**Kick-off: waterproof quadcopter frame**

Our customers are drone builders. They make survey and inspection aircraft from their own choice of motors, speed controllers, propellers, batteries and autopilot. They need a frame that flies in rain and arrives wired, as a bare kit. Plan for 300 a year.

The aircraft has 1200 mm between diagonal motors, a take-off mass of 15 kg and a payload of 5 kg. Each motor lifts up to 74 N, and one diagonal pair may do so while the other idles. Count on landings at 1 m/s, taken as 4 g. The frame should weigh 1700 g, since its mass costs flight time.

It must accept:
- motors up to 92 mm across and 27 mm high, on four M4 screws on a 30 to 40 mm circle, with 762 mm propellers
- two packs of 210 x 95 x 70 mm, 5.5 kg together, in series at 45.6 V, changed from above
- 8 A per motor in hover and 23 A at peak, 90 A together, plus a throttle signal for each
- an autopilot on a 30.5 mm square of M3 holes; its barometer must feel outside pressure, and its satellite receiver sits inside the body
- a payload on four M3 threads on a 60 mm square, with 280 mm of height below.

The body must meet IP43 outdoors. For transport, everything fits a space of 850 x 750 x 600 mm, and one person makes the frame ready in the field without tools.

Aim for a works cost under €900 a kit, with tooling spread over three years.

We have machining, sheet and tube work, 3D printing, welding, bonding, painting and electronics assembly. Regular suppliers do castings, forgings, extrusions, pressings, rubber and every common kind of plastics moulding. We have no composite lay-up, and none is planned.

**Design reasoning**

**Loads, and a space that is too small**

At 15 kg each motor carries 15 x 9.81 / 4 = 37 N in hover, so 74 N is twice that. A 4 g landing puts 4 x 147 / 4 = 147 N on each of four feet. Two propellers side by side have centres 1200 / √2 = 849 mm apart, which leaves 87 mm between 762 mm tips.

Fixed arms lose at once. With motor pods 107 mm across, the frame would be 849 + 107 = 956 mm square, and the space is 850 x 750. Folding arms would fit, but each hinge would need a rain seal round leads that flex. I choose arms that pull out, with the electrical contacts inside the joint. The body on its landing gear then measures 740 x 676 x 514 mm, and the arms travel between the legs.

**Two packs under one round hatch**

Stacked, the packs would be 140 mm high. Standing on their tapes 8 mm below the arms' plane, they would reach 132 mm, above a crown at 124. Side by side they cover 190 x 210 mm, and their corners lie 141.6 mm from the centre. A hatch of 289 mm clear diameter lets both straight in. It sets a body 370 mm across and 170 mm high, which still ends inside the propeller tips, 219 mm from the centre.

The hatch removes the structure where the arms' bending wants to cross. So the bending goes underneath, through two crossed girders. A keel on the belly is the lower boom, the centre board under the packs is the upper one, and four ribs are the webs. At the centre, 74 N x 600 mm over a depth of 34 mm gives 1.3 kN in each boom. That is 59 MPa in the centre board's bars of 22 x 1 mm. The keel, 12 x 1 mm, would see 108 MPa without the belly's help. 5052-H32 yields at about 190 MPa.

The skin has to resist twist when one diagonal pulls alone. A plastic shell is cheap to shape, but polycarbonate of the same in-plane stiffness as 0.5 mm aluminium would be 0.5 x 70 / 2.4 = 15 mm thick. I press the shell from 0.5 mm 5052 in two halves. They part in the arms' plane, where the body is widest, so each half draws without an undercut. Four straps behind the seam lead the halves together and give the adhesive a 5 mm lap on each. The frame's webs stand 0.5 mm clear of the shell, and tabs bent slightly open bridge that gap, so scatter in the pressings can't hold the halves apart. A tab 50 mm long gives at about 190 x 50 x 0.8² / 4 / 9 = 170 N, more than the thin skin should bear alone, so the halves are closed between padded forms.

**Arms that come off by hand**

The arm is drawn 6061-T6 tube, 40 x 0.5 mm. Across the screw holes near the coupling, 74 N x 237 mm gives 17.5 N m, about 32 MPa nominal. A 1 mm wall would add some 145 g over four arms for strength I don't need.

The coupling's face lies 259.5 mm from the motor, so it bears 19 N m. A split clamp grips the tube but doesn't pull it home, as a seal between the faces needs. I use a union nut: a collar with an M48 x 1.5 thread draws the plug's flange against the socket. Five turns free it, and the plug is out after 24 mm. A pointed key turns the arm upright before the contacts meet. An O-ring round the contacts is squeezed from 2.5 to 2.1 mm, 16%, and a second one drags on the collar so that it doesn't shake loose.

Socket, plug and collar are glass-filled nylon, which insulates the contacts and suits moulding at 1200 of each a year. The cost aim decides the threads: they are turned on plain mouldings, because tools with slides and unscrewing cores are hard to pay back at that number.

At the far end a milled mount carries the motor 22 mm above the arm's axis. A motor 27 mm high then puts its propeller 17 mm above the stubs. The pod carries no thrust, so it can be a blown polycarbonate fairing with 0.8 mm walls. It is open on top for air, with a 50 mm drain below. The mount's bulkhead shuts the arm and holds a sealed socket for the speed controller.

**Rain out, pressure and radio in**

Metal over the satellite receiver would block it, so the lid is a 0.8 mm polycarbonate dome, formed hot. Two toggle latches hold it, and it lifts right off. An aluminium ring in its rim presses a foam gasket outside a raised lip, so water has to climb to get in. At 5 kPa over the gasket's 3300 mm² the push is only 17 N. Six holes of 0.9 mm in the belly let the barometer breathe and keep out the 1 mm probe of IP43.

**Legs**

Four separate legs would each put a large moment into a thin belly. I join them in pairs as two arches of 7075-T6 tube, 16 x 0.8 mm, so that in a level landing one leg's moment passes straight to the other. At the edge of its seat, 147 N x 257 mm = 38 N m, over a section modulus of 138 mm³: 274 MPa against a yield near 500, so a leg bends at about 7 g. Two milled saddles tie the arches together under the ribs. The skids stand 660 mm apart.

**Wiring**

A distribution board beside the packs joins them in series, behind a 100 A fuse and with a 25 A fuse for each arm, none of which is in the model yet. 14 AWG leads run through the stubs to 4 mm contacts rated 60 A. The throttle pairs use 2 mm contacts. Slack lies in each arm as two loose turns, so the controller's socket can be soldered outside the tube. The bought battery inlets are rated 45 A, and 90 A at peak, which the brief uses in full.

**Building and servicing it**

Keel, straps, ribs and centre board go into the lower shell, with the payload's board screwed on beneath it, then the upper shell closes over them. Sockets, leads and distribution board follow, then landing gear, lid and latches. The arms are built separately and plugged in last. In service the packs lift out once two straps are undone. The landing gear comes off in one piece after eight M3 screws, four of them knurled.

**Check against the brief**

The model that follows still has the small battery inlets and weak skid tips. It can't be released until both are changed, the calculations and costs left open below are worked out, and the buyer has answered the question about mass.

- Wheelbase, motors and propellers: met; 1200 mm, 92 mm motors, M4 slots for circles of 30 to 40 mm, 87 mm between tips.
- Mass of 1700 g: missed. I estimate 2000 g without leads; shell and landing gear take about 410 g each. This is the price of having no laminates, and I know no cheap cure. The leads add about 150 g: 5.2 m of 14 AWG at 27 g/m, and as much throttle wire at 2 g/m. Question to the buyer: may the frame be 450 g over, plus larger battery inlets? On top of 15 kg, the 450 g alone take (15.45 / 15)^1.5 = 1.05 times the power in hover.
- 74 N per motor: not shown yet, and to be tested. With the usual factor of 1.5 the ribs just hold, provided that the skin doesn't bear more than about half of the load beside them. The arm has ample margin: at a hole's edge 3 x 32 = 96 MPa, or 144 with the factor, against a yield of 240. The nylon coupling's strength, damp and warm, and its collar's grip after creep are still to be worked out. With one diagonal pulling alone, the sheet frame's weakest places in flight are the ends of the ribs' flanges and, with little less stress, their inside corners, which doublers back. With ribs of 0.5 mm and doublers of 1 mm I estimate up to 165 MPa there, or 248 with the factor, against a yield of 190. So the ribs are 0.8 mm thick and the doublers 1.6 mm: the same load gives 165 / 1.6 = 103 MPa, or 155 with the factor. Stiffer ribs also draw load from the skin; they may take 190 / 155 = 1.23 times as much before the factor is used up. Being 1.6 times as stiff, they stay within that if ribs of 0.5 mm would bear at least half of the load: their share then grows from 0.5 to 0.8 / (0.8 + 0.5) = 0.62, which is 1.23 times as much. I don't know that share, so it has to be worked out before release, and the test has to measure the strain at these places; if that is too high, ribs and doublers must grow thicker.
- Landing at 4 g: the legs meet a level one by calculation, with 274 MPa against about 500; one on a single skid would double that stress if it took the full 4 g, and remains to be calculated; the hull is to be tested. A skid's tip is weak in a nose-down touchdown: 505 MPa x 27 mm³ / 258 mm = 53 N bends it for good, and one foot's share is 147 N. In a flat one the rubber feet land first. The tips must still become shorter or stouter.
- Packs and autopilot: met; the packs' corners pass the hatch trim by 3 mm, or 1.7 mm when pushed against their stops, and the M3 square is on its own shelf.
- Currents and throttle signals: met by the connectors' ratings, with 23 A against 25 A in the pods and a 30 A peak on the board, except at the battery inlets, which have no margin at their peak; the distribution board's fuses and its socket for the autopilot are still to be drawn, and its heating is to be tested. The 100 A fuse can't keep these inlets from overheating beside the packs, so they must give way to larger anti-spark ones that it does protect, which take more room on the board; whether two fit there, with space for a finger beside each, is still to be checked.
- Payload: threads met; 337 mm of height under its mount, 316 mm under the lowest screw heads. The 5 kg in a landing is to be tested.
- IP43: to be tested. The lid bows between its two latches, so the gasket is squeezed less there. The pods are open by choice, so customers must be told to fit motors and speed controllers that bear rain.
- Barometer: to be tested in climb. Satellite reception: to be tested through the painted lid; a patch of hook tape in the box, still missing from the model, is to hold the receiver on a battery strap, above the packs.
- Transport and set-up: met; 740 x 676 x 514 mm, and the arms need only hands.
- Cost: not costed, so €900 isn't shown; parts, work and tools, spread over 900 kits, have to be priced before release. Sawn tube, laser-cut frame parts, plain moulding tools and bought latches and contacts serve it; the two pairs of press tools weigh most against it.

design.py (build123d, millimetres) builds the pieces and their assembly, and ends with product, the parts list, where each made piece names the folder of its shop programs. Its other words: bodies: what moves as one, the first standing still; joins: how the copies of a body hold; joints: a tree, each at 0 in the pose drawn; after: joints that move first; holds_by: the pair that keeps a setting, or hand, or load; stops: copies that meet at the end of a range; cables: drawn only; order: each copy with the way it comes from, and how far; show: about six seconds of the product at work; comes_out: pulls right out; flexes: a piece that bends as the hinge; in_place: wound, tied or threaded where it sits; carries: the load of its use; yearly: how many are made in a year; spec: the ratings, loads, sizes and flows of such a product; tools: tool points with their payload. Part 1 of 3:

FILE: design.py
"""Waterproof quadcopter frame, 1200 mm wheelbase: the bare kit, with empty motor pods and plug-in arms."""

import functools
import math

from build123d import *


# ---- Layout. The skids run along x, the arms lie on the diagonals.
WHEELBASE = 1200
ARM_Z = 390  # the arms' plane above the floor; the body's heights count from here
ARM_ANGLES = (45, 135, 225, 315)
CORNERS = ((1, 1), (-1, 1), (-1, -1), (1, -1))  # signs of x and y, in the order of the arms
SIDES = (1, -1)
M3 = 3
M3_CLEAR = 3.4
DRAFT = math.tan(math.radians(0.6))
GLUE = 0.1  # bond line

# ---- Body: a sphere above, a round shoulder, a flat belly. Its halves meet in the arms' plane, where it is widest.
CROWN_Z = 124
CROWN_R = 210
SHOULDER_R = 50
CHINE_R = 32
BILGE_R = 70
BELLY_Z = -46
SEAM_Z = 52
SEAM_GAP = 1
SHELL_WALL = 0.5
LID_WALL = 0.8
LEDGE_EDGE_R = 2  # the shell's edge under the seam
LIP_R = 146  # the upright lip that keeps rain out of the hatch
LIP_H = 5
LIP_STOCK = 3  # it is drawn so much higher, and cut off level
LIP_LEAN = 0.25
LIP_BEND_R = (2.5, 1.5)  # inside, at its foot and its top
HATCH_TRIM = (0.6, 2.5)  # wall and legs of the rubber channel on the lip; the packs' corners, at 141.6, pass it by 3
LID_RING_R = 147  # its bore centres the lid on the trim
LID_RING_T = 1
GASKET_T = 5  # soft EPDM foam, 5 kPa when squeezed
GASKET_SQUEEZE = 2  # at the latches; the lid bows up between them, and still presses it there
GASKET_D = (298, 305)
SEAM_STRAP = (10, 0.3)  # bonded behind the halves' seam, it leads the upper one in and laps each by 5
SEAM_STRAP_GAP = 0.6  # at the seam; its edges lie closer to the curved wall
SEAM_STRAP_FLAT = 1  # between two rolled bends
SEAM_STRAP_EASE = (11, 150)  # it follows the stub's waist by two bends: how far inside the waist, radius
BREATHER_D = 0.9  # evens the pressure in climb and descent; the 1 mm probe of IP43 stays out
BREATHER_X = -66
BREATHER_ROW = (6, 8)  # how many, how far apart: the autopilot's barometer breathes through them, and one drop can't cover them all
PAYLOAD_WAY = (92, -48)  # a blind grommet under the payload's socket, clear of the landing gear, to be pierced for its lead
GROMMET = (14, 10, 18, 1.6)  # hole, bore, flange, its thickness
STUB_ROOT_D = 64
STUB_D = 50
STUB_WAIST = (228, 298)  # where the stub starts and ends to narrow
STUB_END = 323
STUB_BLEND = 30
SPHERE_Z = CROWN_Z - CROWN_R
BODY_R = math.sqrt((CROWN_R - SHOULDER_R) ** 2 - SPHERE_Z**2) + SHOULDER_R
FLAT_R = BODY_R - CHINE_R - math.sqrt((BILGE_R - CHINE_R) ** 2 - (BELLY_Z + BILGE_R) ** 2)  # the belly's flat
STUB_BORE = STUB_D - 2 * SHELL_WALL
LEDGE_Z = SEAM_Z - SEAM_GAP / 2
FLOOR_Z = BELLY_Z + SHELL_WALL
LAND_Z = LEDGE_Z + GASKET_T - GASKET_SQUEEZE  # the lid ring's underside

# ---- Arm with its pod. Lengths count from the motor's axis.
ARM_D = 40
ARM_WALL = 0.5
TUBE_END = -36  # the tube runs on into the pod and carries the motor itself
SLEEVE_D = 45
SLEEVE_RAMP = (76, 85)
SLEEVE_END = 89  # the pod is a piece of its own, and ends in a small step on the tube
SLEEVE_ROOT = 38  # inside the pod
POD_WALL = 0.8
POD_BLEND = 6
POD_TOP = 32
POD_BOTTOM = -32
POD_D = 107
POD_WAIST = -5  # where the barrel is widest
POD_BARREL_R = 200
POD_FOOT_R = 10
POD_RIM_R = 7
POD_RIM_TURN = 45  # the rim curls in so far, and passes a motor of 92
POD_HOLE_D = 50  # in the floor: it passes the motor's screws and the speed controller, and lets rain and air out
ARM_BORE = ARM_D - 2 * ARM_WALL

# ---- Motor mount. All of it
SEAT_Z = 22  # the propeller of a motor 27 high passes 17 above the stubs
SEAT_T = 2
MOUNT_W = 41
MOUNT_NOSE = 23
MOUNT_SPIGOT = (16, 1.1)  # length, wall
MOUNT_LEAD = 0.4
MOUNT_BOSS_R = 4.5  # beside the boss for its screw
MOUNT_SCREW_X = -43
BULKHEAD_T = 1.2
GUSSET_T = 1.2
GUSSET_RUN = (-28, 8)  # where the gussets start and end to taper
SEAT_RIM_Z = 16  # they run on round the nose as a rim, down to here
SEAT_POCKET_R = 6.5
CONTROLLER_TIES = ((-24, 15), (-8, 15))  # x, z of the holes by which the speed controller is tied under the seat
CONTROLLER_PLUG_Z = -3
CONTROLLER_THREAD = (16, 1, 8)  # the sealed socket's M16 x 1, and its length
CONTROLLER_FLANGE = (20, 2)  # with its gasket
CONTROLLER_BARREL = (15, 10, 1.2)  # across, long, wall
CONTROLLER_NUT = (19, 3)
CONTROLLER_PINS = (((3, -1.5), 2.5), ((-3, -1.5), 2.5), ((1.5, 3), 1), ((-1.5, 3), 1))  # place and diameter: plus, minus, throttle, its return
TOE = (5.5, 4.7)  # thickness and height of two toes under the bulkhead; the pod's floor is screwed to them
TOE_SPAN = (16, 28)  # between them, over them
TOE_X = TUBE_END + BULKHEAD_T - TOE[0] + 2.5
TOE_Z = POD_BOTTOM + POD_WALL
MOTOR_CIRCLE = (30, 40)  # slots for four M4 on any circle between these
MOTOR_SLOT = 4.5
MOTOR_SHAFT_HOLE = 16

# ---- Coupling. Heights count outward along the arm from the stub's end.
FACE_Z = 17.5  # the shoulder that the collar draws shut
THREAD_D = 48  # M48 x 1.5
THREAD_PITCH = 1.5
SOCKET_THREAD_Z = 8
SOCKET_NECK_D = 46  # the thread's relief, which holds the lock ring
SOCKET_NECK_Z = 4.5
SOCKET_RIM_T = 1.5
SOCKET_BACK = -21
SOCKET_BORE = 42.5
SOCKET_FLOOR = (-8.6, -7)
ISLAND_D = 26  # the raised carrier of the live contacts
ISLAND_WALL = 1.6
ISLAND_TOP = 15.4  # it squeezes the O-ring by 16%
CARRIER_T = 3
KEY_W = 4
KEY_H = 14  # it has turned the arm upright before the pins find their sockets
KEY_LEAD = (1.5, 2.5)  # the key's point and the slot's flare, a side and along: an arm that is 8 degrees off finds its way
KEY_PLAY = 0.1
SPIGOT_PLAY = 0.25  # on the diameter; the flange squares the arm
SPIGOT_TIP = -6.5
SPIGOT_WALL = 1.9
PLUG_FLANGE_D = 46
PLUG_BACK = 46
SHANK_WALL = 1.5
BOSS_W = 5
BOSS_T = 4.7
ROOT_R = 0.6  # inside corners of the mouldings
LEAD = 0.5  # lead-in chamfers
O_RING = (20, 2.5)  # bore, cord: a face seal round the contacts, which the collar squeezes; it traps no air and doesn't drag
O_RING_SEAT = (20.4, 1.2, 1.7)  # the rim that it is stretched onto: diameter, wall, height
LOCK_RING = (SOCKET_NECK_D, 1.5)  # an O-ring whose drag keeps the collar from shaking loose
TUBE_SCREW = (2.5, 0.45, 5)  # ISO 7380 M2.5 x 5
TUBE_SCREW_CLEAR = 2.7
STUB_SCREW_Z = -15
ARM_SCREW_Z = 40
COLLAR_Z = (2, 23.5)
COLLAR_D = 54
COLLAR_EDGE = 1.2
COLLAR_FLUTES = 20
FLUTE_R = 2.5
FLUTE_DEPTH = 1
COLLAR_BORE = 43.2  # it passes the screws' heads
COLLAR_RELIEF_D = 48.6  # it squeezes the lock ring by 13%
COLLAR_THREAD_Z = 10
COLLAR_TURNS = 21  # it is off its thread after five, and then slides back along the arm
ARM_PULL = 30  # the spigot is out after 24
FLANGE_Z = FACE_Z + CARRIER_T
ARM_LENGTH = WHEELBASE / 2 - STUB_END - FLANGE_Z - GLUE
POWER_AT = ((5, -2), (-5, -2))  # plus, minus
SIGNAL_AT = ((2.5, 5.5), (-2.5, 5.5))  # throttle, its return
POWER_CONTACT = (4, 5)  # pin and barrel of a 4 mm bullet contact
SIGNAL_CONTACT = (2, 2.8)  # the same of a 2 mm one
CONTACT_PLAY = 0.1  # they are potted in a jig, which lines them up
CONTACT_RIM = 1
CONTACT_PIN = 8
CONTACT_TAIL = (12, 8)  # behind the rim: female, male

# ---- Landing gear.
LEG_D = 16
LEG_WALL = 0.8
LEG_X = 67
LEG_RUN = 90  # level under the belly, up to here
LEG_BEND_R = 140
LEG_BEND = 35
LEG_BOW_R = 350
LEG_BOW = 27
LEG_LEAN = 13  # the shin, outward
LEG_SPLAY = 11  # the shin, along the skid
SKID_Y = 330
SKID_D = 8
SKID_WALL = 0.7
SKID_L = 734
RING_X = 120
RING_D = 16
RING_W = 7
END_PLUG_HEAD = 3
END_PLUG_L = 8
TEE_L = 26
TEE_D = 12.5
TEE_BLEND = 1
TEE_SEAT = 11  # the leg's end above the skid's axis
TEE_SPIGOT = 16
TEE_BORE = 11
RUBBER_GRIP = 0.6  # interference of rings and end plugs, on the diameter
SEATS = (LEG_X, -LEG_X)  # along a saddle
SADDLE_Y = LEG_X  # each seat of a saddle stands under a rib
SADDLE = (16, 12, 11.5)  # the middle of one seat
SADDLE_EAR_R = 3.6  # round its screws
SADDLE_WEB = 2
SADDLE_PITCH = 28
SADDLE_BAR = (4.5, 2)  # the bar from seat to seat: its width at the ends, where it bears 14 N m, and in the middle
SADDLE_BLEND = 6.5
CAP_WEB = 2
CAP_H = CAP_WEB + LEG_D + SADDLE_WEB - SADDLE[2]  # it shuts on the saddle, so the screws neither bend it nor crush the tube
ARCH_PIN = (3, 20)  # ISO 8752, level through the tube, where its bending puts no stress
ARCH_PIN_PLAY = 0.2
THUMB_L = 25
SKID_Z = RING_D / 2
LEG_Z = ARM_Z + BELLY_Z - SADDLE_WEB - LEG_D / 2
LEG_BORE = LEG_D - 2 * LEG_WALL

CLINCH_HOLE = 4.2  # for self-clinching nuts and standoffs M3
FRAME_GAP = 0.5  # between the frame's webs and the shell: more than the scatter of bends and pressings, so that the halves always close
TAB_BEND = 87.3  # the tabs that reach across that gap stand a little open, and give as the shell closes on them; epoxy paste fills the wedge
FOOT_BEND = 86.5  # the same of the centre board's feet
KEEL_T = 1
KEEL_W = 12
KEEL_REACH = 121
RIB_T = 0.8
RIB_W = 10  # over its flanges, which lie centred on the diagonal
RIB_LAP = 7.4  # its inner end laps the next rib
RIB_BILGE = (12, 27)  # a tab lies on the bilge between these angles
RIB_KNEES = (168, 178)  # its edges leave the stub's floor and roof here, clear of the blends
RIB_TABS = (176, 190)  # the tabs on the stub's floor and roof run from here to its tip
RIB_TIP = 226
RIB_NOTCH = 200  # the leads cross into the stub through this fork
RIB_LEDGE = (148, 156)  # a tab lies under the hatch's ledge
RIB_POST = 146.6  # the upright edge beside the packs
RIB_CORNER_R = 10  # at that edge's foot, which the hull's twist in yaw loads most
RIB_FLANGE_END = 126  # the top flange ends over the doubler, short of that corner
CORNER_PAD = (12, 48, 2)  # foam over that edge
RIB_WAY = 167  # a grommet for leads, in the arms' plane
RIB_SLOT = (44, 4)  # for a battery strap
KEEL_PEGS = (10, 64)  # each rib stands with two pegs in the keel's slots
DECK_PEG = 112  # and with one in the centre board's
PEG = (5, 0.8)  # width, and how far it enters
PEG_RELIEF = 1
PEG_SLOT = (5.3, 1.3)
PEG_LUG = (11, 5)  # the keel is so much wider round a slot
DOUBLER = (45, 26, 10, 18)  # from the rib's inside corner: inward, up, outward, down
DOUBLER_TIP = 6  # it tapers inward to this depth
DOUBLER_T = 1.6
DECK_Z = -11
DECK_T = 1
PACKS = (190, 210)  # two packs of 95 x 210 x 70 lie side by side, their length along y
DECK_CORNER = 5
DECK_BAR = 22  # along the diagonals
DECK_RIM = 10
STOP_H = 12
END_STOP = (30, 62)  # from x to x, at both ends of each pack
SIDE_STOP = (78, 92)  # from y to y
SHELF_Y = 36
SHELF_X = (140, -144)  # the outer edges: one shelf carries the distribution board, the other the autopilot
SHELF_LEG = (102, 115)  # from x to x; two legs stand each shelf on the belly
SHELF_FOOT = 6
SHELF_WINDOW = (26, 44)
AUTOPILOT_X = -121
AUTOPILOT_PITCH = 30.5  # the usual square of M3 holes
AUTOPILOT_WINDOW = 24
EAR = (14, 17)  # the rear arms' leads are tied under these two
EAR_SLOT = (6, 3)
KEEL_Z = FLOOR_Z + GLUE
KEEL_TOP = KEEL_Z + KEEL_T
DECK_TOP = DECK_Z + DECK_T

BOARD_CORNER = 4
BOTTOM_BOARD = (100, 73, 2)
BOTTOM_HOLES = (44, 30)  # close beside the ribs
BOTTOM_WINDOW = (84, 42)
BOTTOM_GAP = 5
SPACER_BORE = 3.2
PAYLOAD_PITCH = 60
STRAP_Y = 52
STRAP = (20, 1.2)
STRAP_DROP = 5.5  # its lower run lies so far under the centre board
TAPE = (106, 21, 2)
TAPE_AT = 67  # along each diagonal
LEAD_PAD = (18, 10, 2)  # foam under an ear, which stands over both its cut edges
TIED_H = 3.6  # the leads under that pad
TIE = (2.5, 1)
TIE_LOOP = (LEAD_PAD[1], DECK_T + LEAD_PAD[2] + TIED_H)
TIE_HEAD = (4.7, 3.6, 5)
TIED = ((2.6, 0), (-2.6, 0), (0, 0.75), (0, -0.75))  # plus, minus, throttle, its return
BUNDLED = ((1.8, 0), (-1.8, 0), (0, 2.2), (0, -2.2))
POWER_LEAD_D = 3.5  # 14 AWG
THROTTLE_LEAD_D = 1  # 26 AWG with the thin insulation that a JST GH contact takes
ARM_COIL = (12, 2, 70, 185)  # the slack of an arm's leads: radius, turns, and from where to where beyond the stub's end
PDB_X = 127
PDB_SIZE = (56, 146)
PDB_T = 1.6
PDB_HOLES = [(x, side * 30) for x in (-24, 6) for side in SIDES]
PDB_HOLE_D = 3.2
STANDOFF_H = 6
INLETS = [(-12, 18, 0), (-12, -18, 180)]  # x, y, turn; edge on to the packs, with 20 or more for a finger on each broad face
OUTLETS = [(20, 48, 0), (6.5, 48, 0), (6.5, -48, 0), (20, -48, 0), (-23, -50, -90)]  # the four arms', then the payload's
THROTTLES = [(-5.5, 47, 0), (-13.5, 47, 0), (-13.5, -47, 180), (-5.5, -47, 180)]
INLET = (20.8, 10.2, 16)  # Amass XT90, upright
INLET_PINS = (((5.45, 0), 4.5), ((-5.45, 0), 4.5))  # place and diameter: plus, minus
OUTLET = (10.2, 5.2, 4)  # Amass XT30UPB-F, without its nose
OUTLET_PINS = (((2.5, 0), 1.5), ((-2.5, 0), 1.5))  # plus, minus
OUTLET_CONTACT = 2
LEAD_PLUG = (0.7, 6, 10.5)  # Amass XT30U-M: its shroud's wall, its depth, the plug's height
THROTTLE_SOCKET = (5.75, 4.25, 4.05)  # JST BM02B-GHS-TBT
THROTTLE_PLUG = (3.75, 3, 5.7)  # JST GHR-02V-S
THROTTLE_PINS = ((-0.625, 0), (0.625, 0))  # throttle, its return
THROTTLE_FLOOR = 1.6
THROTTLE_GRIP = 0.04
PIN_PLAY = 0.3
PIN_L = 3
PDB_Z = DECK_Z + STANDOFF_H
EAR_Y = PACKS[1] / 2 + EAR[1] - TIE_LOOP[0] / 2  # the middle of the bar that is tied

# ---- Latches and keepers. A run is a length up the dome from the seam.
LATCH_ANGLES = (0, 180)
FITTING_T = 0.8
LATCH_RUN = -5  # the lever's pivot
LATCH_L = 40
LATCH_W = 15
LATCH_REACH = 15  # the bail's outer end, from the pivot
LATCH_PIVOT_Z = 4.5
LATCH_RISE = 3.8  # the lever above its pivot
LATCH_CRANK = 4
LATCH_PIN = 2
LATCH_TAIL = 21
LATCH_HOLES_X = -11.75
LATCH_OPEN = 130
BAIL_OPEN = 145
BAIL_D = 1.8
BAIL_Z = 3.8  # in the keeper's hook; the shut lever lies 9 degrees past dead centre
CATCH_X = -20.8  # the safety catch: a spring tongue that stands up through the lever's tab and hooks over it
CATCH = (5, 0.2, 10.4)  # width, thickness, height
CATCH_HOOK = 0.5
CATCH_PLAY = 0.15
CATCH_SLOT = 3
CATCH_OPEN = 7
KEEPER_L = 9.5
KEEPER_HOOK = 7.5
KEEPER_HOLES_X = 6
KEEPER_PITCH = 8.5
RIVET_PITCH = 10.5
BLIND_RIVET_D = 2.4
BLIND_RIVET_HEAD = 5
BLIND_RIVET_RIM = 0.35
BLIND_RIVET_CROWN = 1
BLIND_RIVET_BULB = 3.5
BLIND_RIVET_MANDREL = 1.55
RIVET_HOLE = 2.5
LID_LIFT = 60  # it lifts right off
STRIP_W = 7  # backing strips under the rivets
SHELL_STRIP_T = 1.5
LID_STRIP_T = 1.2
STRIP_SAG = 0.2  # a flat strip bridges the dome's hollow
BLIND_RIVET_GRIP = FITTING_T + LID_WALL + STRIP_SAG + LID_STRIP_T  # the same through the shell

BOTTOM = (Align.CENTER, Align.CENTER, Align.MIN)
TOP = (Align.CENTER, Align.CENTER, Align.MAX)
LOW_RIGHT = (Align.MIN, Align.MIN)


# ======== Places


def on_dome(run, turn):
    """On the dome, so far up from the seam: z stands out of the skin, x points uphill."""
    rise = math.asin((SEAM_Z - SPHERE_Z) / CROWN_R) + run / CROWN_R
    return Rot(0, 0, turn) * Pos(0, 0, SPHERE_Z) * Rot(0, 90 - math.degrees(rise), 0) * Pos(0, 0, CROWN_R) * Rot(0, 0, 180)


def keeper_run():
    """Where the keeper's rivets stand when the shut bail lies in its hook."""
    crank = (-LATCH_CRANK - LATCH_HOLES_X, CROWN_R + LATCH_PIVOT_Z)
    hook = (BAIL_D / 2 - KEEPER_HOLES_X, CROWN_R + BAIL_Z)
    bail = LATCH_CRANK + LATCH_REACH - BAIL_D / 2
    a, b = math.hypot(*crank), math.hypot(*hook)
    between = math.acos((a * a + b * b - bail * bail) / (2 * a * b))
    return LATCH_RUN + LATCH_HOLES_X + CROWN_R * (math.atan2(*crank) + between - math.atan2(*hook))


def mirrored(x, y):
    return sorted({(sx * x, sy * y) for sx, sy in CORNERS})


def pair(seat, pitch):
    return [seat * Pos(side * pitch / 2, 0, 0) for side in SIDES]


SHELL_SEATS = [on_dome(LATCH_RUN + LATCH_HOLES_X, angle) for angle in LATCH_ANGLES]
LID_SEATS = [on_dome(keeper_run(), angle) * Rot(0, 0, 90) for angle in LATCH_ANGLES]
SHELL_RIVETS = [place for seat in SHELL_SEATS for place in pair(seat, RIVET_PITCH)]
LID_RIVETS = [place for seat in LID_SEATS for place in pair(seat, KEEPER_PITCH)]
COUPLINGS = [Rot(0, 0, angle) * Plane.YZ.offset(STUB_END).location for angle in ARM_ANGLES]  # z along the arm, y up
ARM_COUPLING = Plane.YZ.offset(STUB_END - WHEELBASE / 2).location  # the same, seen from the pod
FLIP = Rot(180, 0, 0)
MOUNT_SCREW = Pos(MOUNT_SCREW_X, 0, ARM_D / 2)
POD_SCREWS = [Pos(TOE_X, side * sum(TOE_SPAN) / 4, POD_BOTTOM) * FLIP for side in SIDES]
TOE_HOLES = [Pos(0, 0, POD_WALL) * place for place in POD_SCREWS]
SADDLE_HOLES = [(sx * LEG_X + side * SADDLE_PITCH / 2, sy * SADDLE_Y) for side in SIDES for sx, sy in CORNERS]  # the caps' screws, then the thumb screws
BELLY_HOLES = [*SADDLE_HOLES, *mirrored(*BOTTOM_HOLES)]
BREATHERS = [(BREATHER_X, (k - (BREATHER_ROW[0] - 1) / 2) * BREATHER_ROW[1]) for k in range(BREATHER_ROW[0])]
PAYLOAD_HOLES = mirrored(PAYLOAD_PITCH / 2, PAYLOAD_PITCH / 2)
STANDOFFS = [(PDB_X + x, y) for x, y in PDB_HOLES]


def round_tube(z, d):
    """Four places round a coupling, on the diameter d, with z pointing out."""
    return [Rot(0, 0, 90 * k) * Pos(d / 2, 0, z) * Rot(0, 90, 0) for k in range(4)]


def under_ribs(*reaches):
    """The places of the ribs' webs, so far along the diagonals."""
    return [Rot(0, 0, angle) * Pos(x, (RIB_W - RIB_T) / 2) for angle in ARM_ANGLES for x in reaches]


def leg_points():
    """A leg's centre line, from the middle of the belly: the ends of the level run, the bend and the bow, the knee's corner, the skid's axis."""
    heading = lambda angle: Vector(0, math.cos(math.radians(angle)), -math.sin(math.radians(angle)))
    chord = lambda radius, start, angle: heading(start + angle / 2) * 2 * radius * math.sin(math.radians(angle / 2))
    run = Vector(0, LEG_RUN, 0)
    bend = run + chord(LEG_BEND_R, 0, LEG_BEND)
    bow = bend + chord(LEG_BOW_R, LEG_BEND, LEG_BOW)
    thigh, lean, drop = heading(LEG_BEND + LEG_BOW), math.tan(math.radians(LEG_LEAN)), SKID_Z - LEG_Z
    knee = bow + thigh * ((SKID_Y - bow.Y - lean * (bow.Z - drop)) / (thigh.Y + lean * thigh.Z))
    foot = Vector(math.hypot(SKID_Y - knee.Y, knee.Z - drop) * math.tan(math.radians(LEG_SPLAY)), SKID_Y, drop)
    return run, bend, bow, knee, foot


def turned(*points):
    """A half section (radius, height), to be revolved about z. A third number rounds that corner."""
    with BuildSketch(Plane.XZ) as section:
        with BuildLine():
            Polyline(*[point[:2] for point in points], close=True)
        make_face()
        for r, z, radius in (point for point in points if len(point) == 3):
            fillet(section.vertices().sort_by_distance((r, z, 0))[0], radius)
    return section.sketch


def flange(start, end, t, *legs):
    """What is bent from the edge of a sheet that lies on z = 0, left of the way from start to end. legs: each bend's angle (up is positive) and the flat after it."""
    edge = Vector(end) - Vector(start)
    with BuildPart() as bent:
        with BuildSketch(Plane(Vector(start), x_dir=edge.cross(Vector(0, 0, 1)), z_dir=-edge)):
            with BuildLine():
                tip, heading = Vector(0, t / 2), Vector(1, 0)
                for angle, flat in legs:
                    bend = JernArc(tip, heading, 1.5 * t, angle)
                    heading = bend % 1
                    tip = Line(bend @ 1, bend @ 1 + heading * flat) @ 1
            trace(line_width=t)
        extrude(amount=-edge.length)
    return bent.part


def folded(web, flanges, t):
    with BuildPart() as sheet:
        extrude(web, t, dir=(0, 0, 1))
        for start, end, legs in flanges:
            add(flange(start, end, t, *legs))
    return sheet.part


# ======== Body


def stub(wall, past):
    root, tip = STUB_ROOT_D / 2 - wall, STUB_D / 2 - wall
    inner, (wide, narrow), end = BODY_R - 2 * SHOULDER_R, STUB_WAIST, STUB_END - GLUE + past
    with BuildPart() as horn:
        with BuildSketch(Plane.XZ):
            with BuildLine():
                Polyline((wide, -root), (inner, -root), (inner, 0), (end, 0), (end, -tip), (narrow, -tip))
                Spline((narrow, -tip), (wide, -root), tangents=((-1, 0), (-1, 0)))
            make_face()
        revolve(axis=Axis.X)
    return horn.part


@functools.cache
def hull(wall=0.0, past=0.0):
    """The shut body up to the hatch's lip as it is drawn, so far inside the skin; the stubs run past their ends."""
    shoulder, chine, bilge = Vector(BODY_R - SHOULDER_R, 0), Vector(BODY_R - CHINE_R, 0), Vector(FLAT_R, BELLY_Z + BILGE_R)
    upper = shoulder + (shoulder - Vector(0, SPHERE_Z)).normalized() * (SHOULDER_R - wall)
    lower = chine + (chine - bilge).normalized() * (CHINE_R - wall)
    ledge, lip, belly = LEDGE_Z - wall, LEDGE_Z + LIP_H + LIP_STOCK - wall, BELLY_Z + wall
    rim, lip_foot, lip_top = under_dome(wall, ledge), (LIP_R - wall, ledge), (LIP_R - LIP_LEAN - wall, lip)
    with BuildLine() as arcs:
        RadiusArc(rim, upper, CROWN_R - wall)
        RadiusArc(upper, (BODY_R - wall, 0), SHOULDER_R - wall)
        RadiusArc((BODY_R - wall, 0), lower, CHINE_R - wall)
        RadiusArc(lower, (FLAT_R, belly), BILGE_R - wall)
    flank = arcs.wire()
    with BuildPart() as body:
        with BuildSketch(Plane.YZ) as section:
            with BuildLine():
                Spline([flank @ (k / 14) for k in range(15)], tangents=(flank % 0, flank % 1), tangent_scalars=(1, 1))  # one face, for the stubs to blend into
                Polyline((FLAT_R, belly), (0, belly), (0, lip), lip_top, lip_foot, rim)
            make_face()
            for corner, radius in ((rim, LEDGE_EDGE_R - wall), (lip_foot, LIP_BEND_R[0] + wall), (lip_top, LIP_BEND_R[1] + SHELL_WALL - wall)):
                fillet(section.vertices().sort_by_distance((*corner, 0))[0], radius)
        revolve(axis=Axis.Z)
        with PolarLocations(0, len(ARM_ANGLES), ARM_ANGLES[0]):
            add(stub(wall, past))
        roots = [e for e in body.edges().filter_by(GeomType.BSPLINE) if LIP_R < math.hypot(e.center().X, e.center().Y) < BODY_R + 1 and abs(e.center().X) > STUB_ROOT_D]
        fillet(roots, STUB_BLEND + wall)
    return body.part


@functools.cache
def skin():
    """The monocoque."""
    with BuildPart() as shell:
        add(hull())
        add(hull(SHELL_WALL, 1), mode=Mode.SUBTRACT)
        with Locations(*[coupling * place for coupling in COUPLINGS for place in round_tube(STUB_SCREW_Z, STUB_D)]):
            Cylinder(TUBE_SCREW_CLEAR / 2, 4 * SHELL_WALL, rotation=(0, 0, 45), mode=Mode.SUBTRACT)
    return shell.part


def make_upper_shell():
    with BuildPart() as shell:
        add(skin())
        split(bisect_by=Plane.XY, keep=Keep.TOP)
        split(bisect_by=Plane.XY.offset(LEDGE_Z + LIP_H), keep=Keep.BOTTOM)
        with Locations(*SHELL_RIVETS):
            Cylinder(RIVET_HOLE / 2, 4 * SHELL_WALL, rotation=(0, 0, 90), mode=Mode.SUBTRACT)
    return shell.part


def make_lower_shell():
    with BuildPart() as shell:
        add(skin())
        split(bisect_by=Plane.XY, keep=Keep.BOTTOM)
        for places, d in ((BELLY_HOLES, M3_CLEAR), (BREATHERS, BREATHER_D), ([PAYLOAD_WAY], GROMMET[0])):
            with Locations(*[(x, y, BELLY_Z) for x, y in places]):
                Cylinder(d / 2, 4 * SHELL_WALL, mode=Mode.SUBTRACT)
    return shell.part


def seam_line():
    """A seam strap's centre line: from one socket along its stub, round the body, and out to the next."""
    inset, (ease, bend) = SHELL_WALL + SEAM_STRAP_GAP + SEAM_STRAP[1] / 2, SEAM_STRAP_EASE
    body, blend, root, tip = BODY_R - inset, STUB_BLEND + inset, STUB_ROOT_D / 2 - inset, STUB_D / 2 - inset
    wrap = ARM_ANGLES[0] - math.degrees(math.asin((root + blend) / math.hypot(body + blend, SEAM_STRAP_FLAT)) + math.atan2(SEAM_STRAP_FLAT, body + blend))
    on_stub = lambda along, across: Vector(along, -across).rotate(Axis.Z, ARM_ANGLES[0])
    with BuildLine() as line:
        start, heading = Vector(body, 0).rotate(Axis.Z, wrap), Vector(0, 1).rotate(Axis.Z, wrap)
        flat = Line(start, start + heading * SEAM_STRAP_FLAT)
        turn = JernArc(flat @ 1, heading, blend, ARM_ANGLES[0] - 90 - wrap)
        FilletPolyline(turn @ 1, on_stub(STUB_WAIST[0] + ease, root), on_stub(STUB_WAIST[1] - ease, tip), on_stub(STUB_END + SOCKET_BACK - LEAD, tip), radius=bend)
        mirror(about=Plane.XZ)
        CenterArc((0, 0), body, -wrap, 2 * wrap)
    return line.wire()


def make_seam_strap():
    with BuildPart() as strap:
        with BuildSketch():
            trace(seam_line(), line_width=SEAM_STRAP[1])
        extrude(amount=SEAM_STRAP[0] / 2, both=True)
    return strap.part


def under_dome(depth, z):
    """The point (radius, height) that lies so deep under the dome's skin."""
    return math.sqrt((CROWN_R - depth) ** 2 - (z - SPHERE_Z) ** 2), z


def dome(wall, down_to):
    radius, rim = CROWN_R - wall, under_dome(wall, down_to)
    with BuildPart() as cap:
        with BuildSketch(Plane.XZ):
            with BuildLine():
                RadiusArc((0, CROWN_Z - wall), rim, radius)
                Polyline(rim, (0, down_to), (0, CROWN_Z - wall))
            make_face()
        revolve(axis=Axis.Z)
    return cap.part


def make_lid():
    with BuildPart() as lid:
        add(dome(0, LEDGE_Z + SEAM_GAP))
        add(dome(LID_WALL, LEDGE_Z), mode=Mode.SUBTRACT)
        with Locations(*LID_RIVETS):
            Cylinder(RIVET_HOLE / 2, 4 * LID_WALL, mode=Mode.SUBTRACT)
    return lid.part


def make_lid_ring():
    """Bonded into the lid's rim with an elastic glue, it keeps that round between the latches and presses the gasket"""
    t, outer, edge = LID_RING_T, LID_WALL + GLUE, LEDGE_Z + SEAM_GAP
    with BuildPart() as ring:
        revolve(turned((LID_RING_R, LAND_Z), (*under_dome(outer + t, LAND_Z), 2 * t), under_dome(outer + t, edge),
                       under_dome(outer, edge + t * (edge - SPHERE_Z) / CROWN_R), (*under_dome(outer, LAND_Z + t), 3 * t), (LID_RING_R, LAND_Z + t)), Axis.Z)
    return ring.part


def make_lid_gasket():
    """Drawn as cut, before the lid ring squeezes it."""
    with BuildPart() as gasket:
        with BuildSketch():
            Circle(GASKET_D[1] / 2)
            Circle(GASKET_D[0] / 2, mode=Mode.SUBTRACT)
        extrude(amount=GASKET_T)
    return gasket.part


def backing_strip(pitch, thickness):
    with BuildPart() as strip:
        with BuildSketch():
            SlotCenterToCenter(pitch, STRIP_W)
            with GridLocations(pitch, 0, 2, 1):
                Circle(RIVET_HOLE / 2, mode=Mode.SUBTRACT)
        extrude(amount=thickness)
    return strip.part


def make_shell_strip():
    return backing_strip(RIVET_PITCH, SHELL_STRIP_T)


def make_lid_strip():
    return backing_strip(KEEPER_PITCH, LID_STRIP_T)


# ======== Frame


def make_keel():
    """Bonded to the belly, where the bottom board's screws place it. It holds the nuts for that board and the saddles, and places the ribs."""
    with BuildPart() as keel:
        with BuildSketch() as outline:
            for angle in ARM_ANGLES[:2]:
                RectangleRounded(2 * KEEL_REACH, KEEL_W, 2, rotation=angle)
            with Locations(*mirrored(LEG_X, SADDLE_Y)):
                SlotCenterToCenter(SADDLE_PITCH, KEEL_W)
            with Locations(*mirrored(sum(BOTTOM_HOLES) / 2, BOTTOM_HOLES[1])):
                SlotCenterToCenter(BOTTOM_HOLES[0] - BOTTOM_HOLES[1], KEEL_W)
            with Locations(*under_ribs(*KEEL_PEGS)):
                RectangleRounded(*PEG_LUG, 1)
                Rectangle(*PEG_SLOT, mode=Mode.SUBTRACT)
            with Locations(*BELLY_HOLES):
                Circle(CLINCH_HOLE / 2, mode=Mode.SUBTRACT)
        extrude(amount=KEEL_T)
    return keel.part


def rib_sheet():
    """A rib's web, with x along the diagonal and y up, and its flanges."""
    bend, inside, clear = 2 * RIB_T, BILGE_R - SHELL_WALL - FRAME_GAP, PEG[0] / 2 + PEG_RELIEF
    hub, free = RIB_T + GLUE + bend - RIB_W / 2, RIB_W / 2 + RIB_T
    floor, deck, ledge = KEEL_TOP + GLUE + bend, DECK_Z - GLUE - bend, LEDGE_Z - SHELL_WALL - FRAME_GAP - bend
    roof = math.sqrt((STUB_ROOT_D / 2 - SHELL_WALL) ** 2 - (RIB_W / 2) ** 2) - FRAME_GAP - bend
    bilge = [(FLAT_R + (inside - bend) * math.sin(math.radians(angle)), BELLY_Z + BILGE_R - (inside - bend) * math.cos(math.radians(angle))) for angle in RIB_BILGE]
    with BuildSketch() as web:
        Polygon((hub, floor), (KEEL_REACH, floor), *bilge, (RIB_KNEES[0], -roof), (RIB_TIP, -roof), (RIB_TIP, RIB_W / 2 - roof), (RIB_NOTCH, 0), (RIB_TIP, roof - RIB_W / 2), (RIB_TIP, roof),
                (RIB_KNEES[1], roof), (RIB_LEDGE[1], ledge - 2 * bend), (RIB_LEDGE[1], ledge), (RIB_POST, ledge), (RIB_POST, deck), (hub, deck), align=None)
        fillet(web.vertices().sort_by_distance((RIB_NOTCH, 0, 0))[0], RIB_W)
        fillet(web.vertices().sort_by_distance((RIB_POST, deck, 0))[0], RIB_CORNER_R)
        with Locations(*[(x, floor) for x in KEEL_PEGS], (DECK_PEG, deck)):
            RectangleRounded(PEG[0], 2 * (bend + GLUE + PEG[1]), LEAD)
        with Locations((RIB_WAY, 0)):
            Circle(GROMMET[0] / 2, mode=Mode.SUBTRACT)
        with Locations((STRAP_Y * math.sqrt(2), DECK_Z - STRAP_DROP)):
            SlotOverall(*RIB_SLOT, mode=Mode.SUBTRACT)
    flanges = (((KEEL_PEGS[0] + clear, floor), (KEEL_PEGS[1] - clear, floor)), ((KEEL_PEGS[1] + clear, floor), (KEEL_REACH, floor)), ((RIB_POST, ledge - bend), (RIB_POST, deck + RIB_CORNER_R + bend)),
               ((RIB_FLANGE_END, deck), (DECK_PEG + clear, deck)), ((DECK_PEG - clear, deck), (free, deck)))
    tabs = (bilge, ((RIB_TABS[0], -roof), (RIB_TIP, -roof)), ((RIB_TIP, roof), (RIB_TABS[1], roof)), ((RIB_LEDGE[1], ledge), (RIB_LEDGE[0], ledge)))
    return web.sketch, [*[(start, end, [(angle, RIB_W - bend)]) for edges, angle in ((tabs, TAB_BEND), (flanges, 90)) for start, end in edges],
                        ((hub, deck - bend), (hub, floor + bend), [(90, RIB_LAP - bend)])]


def make_rib():
    """It takes an arm's bending from the stub's floor and roof to the middle, past the open hatch."""
    return folded(*rib_sheet(), RIB_T)


def make_rib_doubler():
    """Bonded to a rib's back where that is shallowest, beside the packs' corner. Its origin is the rib's inside corner."""
    inward, up, outward, down = DOUBLER
    with BuildPart() as doubler:
        with BuildSketch() as outline:
            Polygon((0, 0), (-inward, 0), (-inward, -DOUBLER_TIP), (0, -down), (outward, -down), (outward, up), (0, up), align=None)
            fillet(outline.vertices().sort_by_distance((0, 0, 0))[1:], DOUBLER_TIP / 2)
            fillet(outline.vertices().sort_by_distance((0, 0, 0))[0], RIB_CORNER_R)
        extrude(amount=DOUBLER_T)
    return doubler.part


def deck_sheet():
    """The centre board's flat top, and its stops and legs."""
    (x, y), bend, bar = (size / 2 for size in PACKS), 2 * DECK_T, DECK_BAR / math.sqrt(2)
    with BuildSketch() as windows:
        for reach, turn in ((x - DECK_RIM, 0), (y - DECK_RIM, 90)):
            with PolarLocations(0, 2, turn):
                Polygon((bar, 0), (reach, bar - reach), (reach, reach - bar), align=None)
        fillet(windows.vertices(), BOARD_CORNER)
    with BuildSketch() as top:
        Rectangle(*PACKS)
        chamfer(top.vertices(), DECK_CORNER)
        with Locations((sum(SHELF_X) / 2, 0)):
            RectangleRounded(SHELF_X[0] - SHELF_X[1], 2 * SHELF_Y, BOARD_CORNER)
        RectangleRounded(EAR[0], 2 * (y + EAR[1]), 2)
        add(windows.sketch, mode=Mode.SUBTRACT)
        with Locations(*mirrored(0, EAR_Y - (TIE_LOOP[0] + EAR_SLOT[1]) / 2)):
            RectangleRounded(*EAR_SLOT, 1, mode=Mode.SUBTRACT)
        with Locations(*under_ribs(DECK_PEG)):
            Rectangle(*PEG_SLOT, mode=Mode.SUBTRACT)
        with Locations(*STANDOFFS):
            Circle(CLINCH_HOLE / 2, mode=Mode.SUBTRACT)
        with Locations(((STANDOFFS[0][0] + STANDOFFS[-1][0]) / 2, 0)):
            RectangleRounded(*SHELF_WINDOW, BOARD_CORNER, mode=Mode.SUBTRACT)
        with Locations((AUTOPILOT_X, 0)):
            Circle(AUTOPILOT_WINDOW / 2, mode=Mode.SUBTRACT)
            with GridLocations(AUTOPILOT_PITCH, AUTOPILOT_PITCH, 2, 2):
                Circle(M3_CLEAR / 2, mode=Mode.SUBTRACT)
    stop, leg = [(90, STOP_H - bend)], [(-90, DECK_TOP - FLOOR_Z - FRAME_GAP - 2 * bend), (-FOOT_BEND, SHELF_FOOT)]
    quarter = ((((x, SIDE_STOP[0]), (x, SIDE_STOP[1])), stop), (((END_STOP[1], y), (END_STOP[0], y)), stop), (((SHELF_LEG[1], SHELF_Y), (SHELF_LEG[0], SHELF_Y)), leg))
    return top.sketch, [(*[(sx * u, sy * v) for u, v in ends[:: sx * sy]], legs) for ends, legs in quarter for sx, sy in CORNERS]


def make_centre_board():
    """The ribs' upper boom, bonded to them, so that no screw lies under the packs."""
    return folded(*deck_sheet(), DECK_T)


# ======== Arm and coupling


@functools.cache
def pod_body(wall=0.0, past=0.0):
    """Pod and sleeve as one solid, so far inside the skin; it runs past the pod's rim and the sleeve's end."""
    neck, sleeve, (near, far) = ARM_D / 2 + GLUE + POD_WALL - wall, SLEEVE_D / 2 - wall, SLEEVE_RAMP
    barrel, turn = Vector(POD_D / 2 - POD_BARREL_R, POD_WAIST), math.radians(POD_RIM_TURN)
    centre = lambda radius, z: barrel + Vector(math.sqrt((POD_BARREL_R - radius) ** 2 - (z - POD_WAIST) ** 2), z - POD_WAIST)
    foot, curl = centre(POD_FOOT_R, POD_BOTTOM + POD_FOOT_R), centre(POD_RIM_R, POD_TOP - POD_RIM_R * math.sin(turn))
    low, high = (barrel + (c - barrel).normalized() * (POD_BARREL_R - wall) for c in (foot, curl))
    sole, rim = Vector(foot.X, POD_BOTTOM + wall), curl + Vector(math.cos(turn), math.sin(turn)) * (POD_RIM_R - wall)
    top = rim + Vector(-math.sin(turn), math.cos(turn)) * past
    with BuildLine() as arcs:
        RadiusArc(sole, low, wall - POD_FOOT_R)
        RadiusArc(low, high, wall - POD_BARREL_R)
        RadiusArc(high, rim, wall - POD_RIM_R)
    flank = arcs.wire()
    with BuildPart() as pod:
        with BuildSketch(Plane.XZ):
            with BuildLine():
                Spline([flank @ (k / 16) for k in range(17)], tangents=(flank % 0, flank % 1), tangent_scalars=(1, 1))
                Polyline(rim, *([top] if past else []), (0, top.Y), (0, sole.Y), sole)
            make_face()
        revolve(axis=Axis.Z)
        with BuildSketch(Plane.XZ):
            with BuildLine():
                Polyline((-far, -neck), (-SLEEVE_END - past, -neck), (-SLEEVE_END - past, 0), (-SLEEVE_ROOT, 0), (-SLEEVE_ROOT, -sleeve), (-near, -sleeve))
                Spline((-near, -sleeve), (-far, -neck), tangents=((-1, 0), (-1, 0)))
            make_face()
        revolve(axis=Axis.X)
        fillet([e for e in pod.edges().filter_by(GeomType.BSPLINE) if -near < e.center().X < 0], POD_BLEND + wall)
    return pod.part


def make_pod():
    """A fairing, which carries no thrust. Two screws place its floor on the motor mount's toes, and its neck is bonded to the tube with polyurethane."""
    with BuildPart() as pod:
        add(pod_body())
        add(pod_body(POD_WALL, 3), mode=Mode.SUBTRACT)
        with Locations((0, 0, POD_BOTTOM)):
            Cylinder(POD_HOLE_D / 2, 4 * POD_WALL, mode=Mode.SUBTRACT)
        with Locations(*POD_SCREWS):
            Cylinder(TUBE_SCREW_CLEAR / 2, 4 * POD_WALL, mode=Mode.SUBTRACT)
    return pod.part


ARM_HOLES = [*[ARM_COUPLING * place for place in round_tube(ARM_SCREW_Z, ARM_D)], MOUNT_SCREW]


def make_arm():
    with BuildPart() as arm:
        with BuildSketch(Plane.YZ.offset(TUBE_END)):
            Circle(ARM_D / 2)
            Circle(ARM_BORE / 2, mode=Mode.SUBTRACT)
        extrude(amount=-ARM_LENGTH - TUBE_END)
        with Locations(*ARM_HOLES):
            Cylinder(TUBE_SCREW_CLEAR / 2, 4 * ARM_WALL, mode=Mode.SUBTRACT)
    return arm.part


def mount_bore():
    """The hollow of the motor mount's spigot, seen along the arm, with the boss for its screw."""
    with BuildSketch() as bore:
        Circle(SHANK_R - MOUNT_SPIGOT[1])
        with Locations((0, SHANK_R - BOSS_T + MOUNT_BOSS_R)):
            Circle(MOUNT_BOSS_R, mode=Mode.SUBTRACT)
        fillet(bore.vertices().group_by(Axis.Y)[-1], MOUNT_BOSS_R)
    return bore.sketch


def seat_pocket():
    with BuildSketch() as pocket:
        with Locations((TUBE_END + BULKHEAD_T, 0)):
            RectangleRounded(MOUNT_NOSE - GUSSET_T - TUBE_END - BULKHEAD_T, MOUNT_W - 2 * GUSSET_T, SEAT_POCKET_R, align=(Align.MIN, Align.CENTER))
    return pocket.sketch


def bulkhead_outline():
    """Seen along the arm: a disc that shuts the tube, and two legs down to the pod's floor."""
    disc, gap, toe = MOUNT_W / 2, TOE_SPAN[0], Vector(TOE_SPAN[1] / 2, TOE_Z)
    tangent = (toe.normalized() * disc).rotate(Axis.Z, math.degrees(math.acos(disc / toe.length)))
    with BuildSketch() as outline:
        with BuildLine():
            Polyline(tangent, toe, (-toe.X, toe.Y), (-tangent.X, tangent.Y))
            ThreePointArc((-tangent.X, tangent.Y), (0, disc), tangent)
        make_face()
        with Locations((0, -disc - gap)):
            SlotOverall(2 * gap, gap, rotation=90, mode=Mode.SUBTRACT)
    return outline.sketch


def motor_holes():
    with BuildSketch() as holes:
        Circle(MOTOR_SHAFT_HOLE / 2)
        with PolarLocations(sum(MOTOR_CIRCLE) / 4, 4, ARM_ANGLES[0]):
            SlotCenterToCenter((MOTOR_CIRCLE[1] - MOTOR_CIRCLE[0]) / 2, MOTOR_SLOT)
    return holes.sketch


def make_motor_mount():
    """Its spigot is bonded and screwed into the tube, up to a bulkhead that shuts the arm and holds the controller's socket. Two gussets carry the seat, and two toes the pod."""
    under, bulkhead = SEAT_Z - SEAT_T, Plane.YZ.offset(TUBE_END)
    with BuildPart() as mount:
        with BuildSketch(Plane.XZ):
            Polygon((TUBE_END, SEAT_Z), (TUBE_END, 0), (GUSSET_RUN[0], 0), (GUSSET_RUN[1], SEAT_RIM_Z), (MOUNT_NOSE, SEAT_RIM_Z), (MOUNT_NOSE, SEAT_Z), align=None)
        extrude(amount=MOUNT_W / 2, both=True)
        fillet(mount.edges().filter_by(Axis.Z).group_by(Axis.X)[-1], SEAT_POCKET_R + GUSSET_T)
        with BuildSketch(Plane.XY.offset(under)):
            add(seat_pocket())
        extrude(amount=-SEAT_Z, mode=Mode.SUBTRACT)
        with BuildSketch(bulkhead):
            add(bulkhead_outline())
        extrude(amount=BULKHEAD_T)
        with BuildSketch(bulkhead):
            add(bulkhead_outline())
            with Locations((0, TOE_Z)):
                Rectangle(MOUNT_W, 2 * TOE[1], mode=Mode.INTERSECT)
        extrude(amount=BULKHEAD_T - TOE[0])
        with BuildSketch(bulkhead):
            Circle(SHANK_R)
            add(mount_bore(), mode=Mode.SUBTRACT)
        extrude(amount=-MOUNT_SPIGOT[0])
        chamfer(mount.faces().sort_by(Axis.X)[0].outer_wire().edges(), MOUNT_LEAD)
        with BuildSketch(bulkhead), Locations((0, CONTROLLER_PLUG_Z)):
            Circle(CONTROLLER_THREAD[0] / 2 + GLUE)
        extrude(amount=BULKHEAD_T, mode=Mode.SUBTRACT)
        with BuildSketch(Plane.XY.offset(SEAT_Z)):
            add(motor_holes())
        extrude(amount=-SEAT_T, mode=Mode.SUBTRACT)
        with Locations(MOUNT_SCREW, *TOE_HOLES):
            Cylinder(TUBE_SCREW[0] / 2, 2 * BOSS_T, align=TOP, mode=Mode.SUBTRACT)
        with Locations(*[(x, 0, z) for x, z in CONTROLLER_TIES]):
            Cylinder(M3_CLEAR / 2, 2 * MOUNT_W, rotation=(90, 0, 0), mode=Mode.SUBTRACT)
    return mount.part


def screw_bosses(outside, root, end):
    """Four ribs inside a sleeve of that outer radius, for the radial screws; they narrow from root to end."""
    lean = abs(end - root) * DRAFT
    with BuildPart() as boss:
        for z, less in ((root, 0), (end, lean)):
            with BuildSketch(Plane.XY.offset(z)):
                with Locations((outside - BOSS_T + less, 0)):
                    Rectangle(BOSS_T - 1.2 - less, BOSS_W - 2 * less, align=(Align.MIN, Align.CENTER))
        loft()
    with BuildPart() as bosses:
        with PolarLocations(0, 4):
            add(boss.part)
    return bosses.part


def key_block(*stations):
    """The key or its slot, at twelve o'clock. stations: (height, width) from the socket's floor up."""
    inner = SOCKET_BORE / 2 - SPIGOT_WALL - 1.5
    with BuildPart() as key:
        for z, width in stations:
            less = (z - SOCKET_FLOOR[1]) * DRAFT
            with BuildSketch(Plane.XY.offset(z)):
                with Locations((0, inner + less)):
                    Rectangle(width - 2 * less, SOCKET_BORE / 2 + LEAD - inner, align=(Align.CENTER, Align.MIN))
        loft(ruled=True)
    return key.part


def contact_holes(z):
    with BuildPart() as holes:
        for places, (_, barrel) in ((POWER_AT, POWER_CONTACT), (SIGNAL_AT, SIGNAL_CONTACT)):
            with Locations(*[(x, y, z - CARRIER_T / 2) for x, y in places]):
                Cylinder((barrel + CONTACT_PLAY) / 2, CARRIER_T + 1)
    return holes.part


def bore_r(z):
    """The socket's bore, which narrows by its draft; the spigot follows it."""
    return SOCKET_BORE / 2 - (FACE_Z - z) * DRAFT


SLEEVE_R = STUB_BORE / 2 - GLUE
SHANK_R = ARM_BORE / 2 - GLUE

def socket_body(threaded):
    """The socket without its screw holes; threaded: the outline from its face to its rim."""
    (under, floor), island = SOCKET_FLOOR, ISLAND_D / 2
    tail, hollow, roof = SLEEVE_R + SOCKET_BACK * DRAFT, island - ISLAND_WALL, ISLAND_TOP - CARRIER_T
    rear = SLEEVE_R - SHANK_WALL
    with BuildPart() as socket:
        revolve(turned((0, ISLAND_TOP), (island - LEAD, ISLAND_TOP), (island, ISLAND_TOP - LEAD), (island + (ISLAND_TOP - floor) * DRAFT, floor, ROOT_R),
                       (bore_r(floor), floor, ROOT_R), (bore_r(FACE_Z - LEAD), FACE_Z - LEAD), (SOCKET_BORE / 2 + LEAD / 2, FACE_Z), *threaded,
                       (STUB_D / 2 - SOCKET_RIM_T * DRAFT, SOCKET_RIM_T), (STUB_D / 2, 0), (SLEEVE_R, 0), (tail, SOCKET_BACK + LEAD), (tail - LEAD, SOCKET_BACK),
                       (rear + (under - SOCKET_BACK) * DRAFT, SOCKET_BACK), (rear, under, ROOT_R),
                       (hollow + (roof - under) * DRAFT, under), (hollow, roof, ROOT_R), (0, roof)), Axis.Z)
        add(screw_bosses(SLEEVE_R, under + LEAD, SOCKET_BACK))
        add(key_block((floor - LEAD, KEY_W), (floor + KEY_H - KEY_LEAD[1], KEY_W), (floor + KEY_H, KEY_W - 2 * KEY_LEAD[0])))
        add(contact_holes(ISLAND_TOP), mode=Mode.SUBTRACT)
    return socket.part


def make_socket():
    """The body's half of a coupling, bonded into the stub. Its floor shuts the stub against rain."""
    crest, neck = THREAD_D / 2, SOCKET_NECK_D / 2
    with BuildPart() as socket:
        add(socket_body([(neck, FACE_Z), (crest, FACE_Z - (crest - neck)), (crest, SOCKET_THREAD_Z), (neck, SOCKET_THREAD_Z),
                         (neck, SOCKET_NECK_Z), (crest, SOCKET_NECK_Z), (crest, SOCKET_RIM_T)]))
        with Locations(*round_tube(STUB_SCREW_Z, 2 * SLEEVE_R)):
            Hole(TUBE_SCREW[0] / 2, BOSS_T + 1)
    return socket.part


def plug_body():
    """The plug without its screw holes."""
    spigot = lambda z: bore_r(z) - SPIGOT_PLAY / 2
    tail, inner = SHANK_R - (PLUG_BACK - FLANGE_Z) * DRAFT, SHANK_R - SHANK_WALL
    shroud, slot = spigot(SPIGOT_TIP) - SPIGOT_WALL, KEY_W + 2 * KEY_PLAY
    seat, wall, high = O_RING_SEAT[0] / 2, *O_RING_SEAT[1:]
    with BuildPart() as plug:
        revolve(turned((0, FACE_Z), (seat - wall, FACE_Z), (seat - wall, FACE_Z - high), (seat, FACE_Z - high), (seat, FACE_Z),
                       (shroud - (FACE_Z - SPIGOT_TIP) * DRAFT, FACE_Z, ROOT_R), (shroud, SPIGOT_TIP), (spigot(SPIGOT_TIP) - LEAD, SPIGOT_TIP),
                       (spigot(SPIGOT_TIP + 1), SPIGOT_TIP + 1), (spigot(FACE_Z), FACE_Z), (PLUG_FLANGE_D / 2, FACE_Z), (PLUG_FLANGE_D / 2, FLANGE_Z),
                       (SHANK_R, FLANGE_Z), (tail, PLUG_BACK - LEAD), (tail - LEAD, PLUG_BACK),
                       (inner + (PLUG_BACK - FLANGE_Z) * DRAFT, PLUG_BACK), (inner, FLANGE_Z, ROOT_R), (0, FLANGE_Z)), Axis.Z)
        add(screw_bosses(SHANK_R, FLANGE_Z - LEAD, PLUG_BACK))
        add(key_block((SPIGOT_TIP, slot + 2 * KEY_LEAD[0]), (SPIGOT_TIP + KEY_LEAD[1], slot), (SOCKET_FLOOR[1] + KEY_H + LEAD, slot)), mode=Mode.SUBTRACT)
        add(contact_holes(FLANGE_Z), mode=Mode.SUBTRACT)
    return plug.part


def make_plug():
    """The arm's half of a coupling. Its flange carries the bending; its spigot backs that up and shrouds the pins and the O-ring."""
    with BuildPart() as plug:
        add(plug_body())
        with Locations(*round_tube(ARM_SCREW_Z, 2 * SHANK_R)):
            Hole(TUBE_SCREW[0] / 2, BOSS_T + 1)
    return plug.part


def collar_body(bore):
    """The fluted collar; bore: its inner outline from the lip to the mouth."""
    (mouth, back), outer = COLLAR_Z, COLLAR_D / 2
    lean = (back - mouth) * DRAFT
    with BuildPart() as collar:
        revolve(turned((COLLAR_BORE / 2, back), (COLLAR_BORE / 2, FLANGE_Z), *bore, (outer, mouth),
                       (outer - lean, back - COLLAR_EDGE), (outer - lean - COLLAR_EDGE, back)), Axis.Z)
        with Locations((0, 0, mouth)), PolarLocations(outer + FLUTE_R - FLUTE_DEPTH, COLLAR_FLUTES, 180 / COLLAR_FLUTES):
            Cone(FLUTE_R, FLUTE_R + lean, back - mouth, align=BOTTOM, mode=Mode.SUBTRACT)
    return collar.part


def make_collar():
    """A union nut: its lip draws the plug's flange against the socket's face."""
    relief, thread, mouth = COLLAR_RELIEF_D / 2, THREAD_D / 2, COLLAR_Z[0]
    return collar_body([(relief, FLANGE_Z), (relief, FACE_Z), (thread, FACE_Z), (thread, COLLAR_THREAD_Z), (relief, COLLAR_THREAD_Z),
                        (relief, mouth + 2 * LEAD), (relief + LEAD, mouth)])


# ======== Landing gear


def arch_line():
    """The centre line of two legs, from foot to foot."""
    run, bend, bow, knee, foot = leg_points()
    down = (foot - knee).normalized()
    with BuildLine() as line:
        first = TangentArc(run, bend, tangent=(0, 1, 0))
        second = TangentArc(bend, bow, tangent=first % 1)
        third = TangentArc(bow, knee + down * (knee - bow).length, tangent=second % 1)
        Line(third @ 1, foot - down * TEE_SEAT)
        mirror(about=Plane.XZ)
        Line(-run, run)
    return line.wire()


def make_leg_arch():
    """Two legs in one piece.  It bears a landing of 7 g at 15 kg"""
    path = arch_line()
    with BuildPart() as arch:
        with BuildSketch(Plane(path @ 0, z_dir=path % 0)):
            Circle(LEG_D / 2)
            Circle(LEG_BORE / 2, mode=Mode.SUBTRACT)
        sweep(path=path)
        with Locations(*mirrored(0, SADDLE_Y)):
            Cylinder(ARCH_PIN[0] / 2, 2 * LEG_D, rotation=(0, 90, 0), mode=Mode.SUBTRACT)
    return arch.part


def seat_outline():
    """Wide on the arch, and tapering to two round ears."""
    ear, corner = Vector(SADDLE_PITCH / 2, 0), Vector(*SADDLE[:2]) / 2
    tangent = ear + ((corner - ear).normalized() * SADDLE_EAR_R).rotate(Axis.Z, -math.degrees(math.acos(SADDLE_EAR_R / (corner - ear).length)))
    with BuildSketch() as outline:
        with BuildLine():
            Polyline((-tangent.X, tangent.Y), (-corner.X, corner.Y), corner, tangent)
            ThreePointArc(tangent, (ear.X + SADDLE_EAR_R, 0), (tangent.X, -tangent.Y))
            Polyline((tangent.X, -tangent.Y), (corner.X, -corner.Y), -corner, -tangent)
            ThreePointArc(-tangent, (-ear.X - SADDLE_EAR_R, 0), (-tangent.X, tangent.Y))
        make_face()
    return outline.sketch


def saddle_outline():
    """Two seats, and the waisted bar between them."""
    (root, waist), reach = SADDLE_BAR, LEG_X - SADDLE_PITCH / 2
    with BuildSketch() as outline:
        Polygon((0, -waist / 2), (reach, -root / 2), (reach, root / 2), (0, waist / 2), (-reach, root / 2), (-reach, -root / 2), align=None)
        with Locations(*mirrored(LEG_X, 0)):
            add(seat_outline())
        fillet([v for v in outline.vertices() if root < abs(v.X) < reach and abs(v.Y) < root / 2], SADDLE_BLEND)
    return outline.sketch


def cradle(outline, seats, height, web):
    """Half of a clamp round an arch at each of the seats, with its back on z = 0."""
    bore = LEG_D + 2 * GLUE
    with BuildPart() as half:
        extrude(outline, -height)
        with BuildSketch(Plane.XZ):
            with Locations(*[(x, GLUE - web - bore) for x in seats]):
                SlotOverall(2 * bore, bore, rotation=90)
        extrude(amount=SADDLE[1], both=True, mode=Mode.SUBTRACT)
        with Locations(*[(x, 0) for x in seats]), GridLocations(SADDLE_PITCH, 0, 2, 1):
            Hole(M3_CLEAR / 2)
    return half.part


def make_saddle():
    """It ties the two arches together, so that drag on the skids reaches the ribs as a push and a pull, and doesn't twist the belly.
    Each arch is bonded between seat and cap, which also shut both ends of its pin in."""
    with BuildPart() as saddle:
        add(cradle(saddle_outline(), SEATS, SADDLE[2], SADDLE_WEB))
        with BuildSketch(Plane.XY.offset(ARCH_PIN[0] / 2 - SADDLE_WEB - LEG_D / 2)), Locations(*[(x, 0) for x in SEATS]):
            SlotCenterToCenter(ARCH_PIN[1], ARCH_PIN[0] + ARCH_PIN_PLAY)
        extrude(amount=-LEG_D, mode=Mode.SUBTRACT)
    return saddle.part


def make_saddle_cap():
    return cradle(seat_outline(), (0,), CAP_H, CAP_WEB)


def tee_body():
    """The T-joint without the skid's bore: the skid runs along x, the leg leans toward -x."""
    pin, top, root = LEG_BORE / 2 - GLUE, TEE_SEAT + TEE_SPIGOT, TEE_D / 2 - 1
    with BuildPart() as stem:
        revolve(turned((0, 0), (root, 0), (LEG_D / 2, TEE_SEAT - 2), (LEG_D / 2, TEE_SEAT), (pin, TEE_SEAT), (pin, top - LEAD), (pin - LEAD, top),
                       (TEE_BORE / 2, top), (TEE_BORE / 2, TEE_SEAT - 2, TEE_BLEND), (0, TEE_SEAT - 2)), Axis.Z)
    with BuildPart() as tee:
        Cylinder(TEE_D / 2, TEE_L, rotation=(0, 90, 0))
        chamfer(tee.edges().filter_by(GeomType.CIRCLE), LEAD)
        with Locations(Rot(0, -LEG_SPLAY, 0)):
            add(stem.part)
        fillet(tee.edges(Select.NEW), TEE_BLEND)
    return tee.part


def make_tee():
    with BuildPart() as tee:
        add(tee_body())
        Cylinder(SKID_D / 2 + GLUE, 2 * TEE_L, rotation=(0, 90, 0), mode=Mode.SUBTRACT)
    return tee.part


def make_skid():
    with BuildPart() as skid:
        with BuildSketch(Plane.YZ):
            Circle(SKID_D / 2)
            Circle(SKID_D / 2 - SKID_WALL, mode=Mode.SUBTRACT)
        extrude(amount=SKID_L / 2, both=True)
    return skid.part


def make_skid_ring():
    """A rubber foot, stretched onto the skid."""
    with BuildPart() as ring:
        Cylinder(RING_D / 2, RING_W)
        fillet(ring.edges().filter_by(GeomType.CIRCLE), RING_W / 2 - 1)
        Hole((SKID_D - RUBBER_GRIP) / 2)
    return ring.part


def make_end_plug():
    with BuildPart() as plug:
        Cylinder(SKID_D / 2, END_PLUG_HEAD, align=BOTTOM)
        fillet(plug.edges().group_by(Axis.Z)[-1], END_PLUG_HEAD / 2)
        Cylinder((SKID_D + RUBBER_GRIP) / 2 - SKID_WALL, END_PLUG_L, align=TOP)
        chamfer(plug.edges().group_by(Axis.Z)[0], LEAD)
    return plug.part
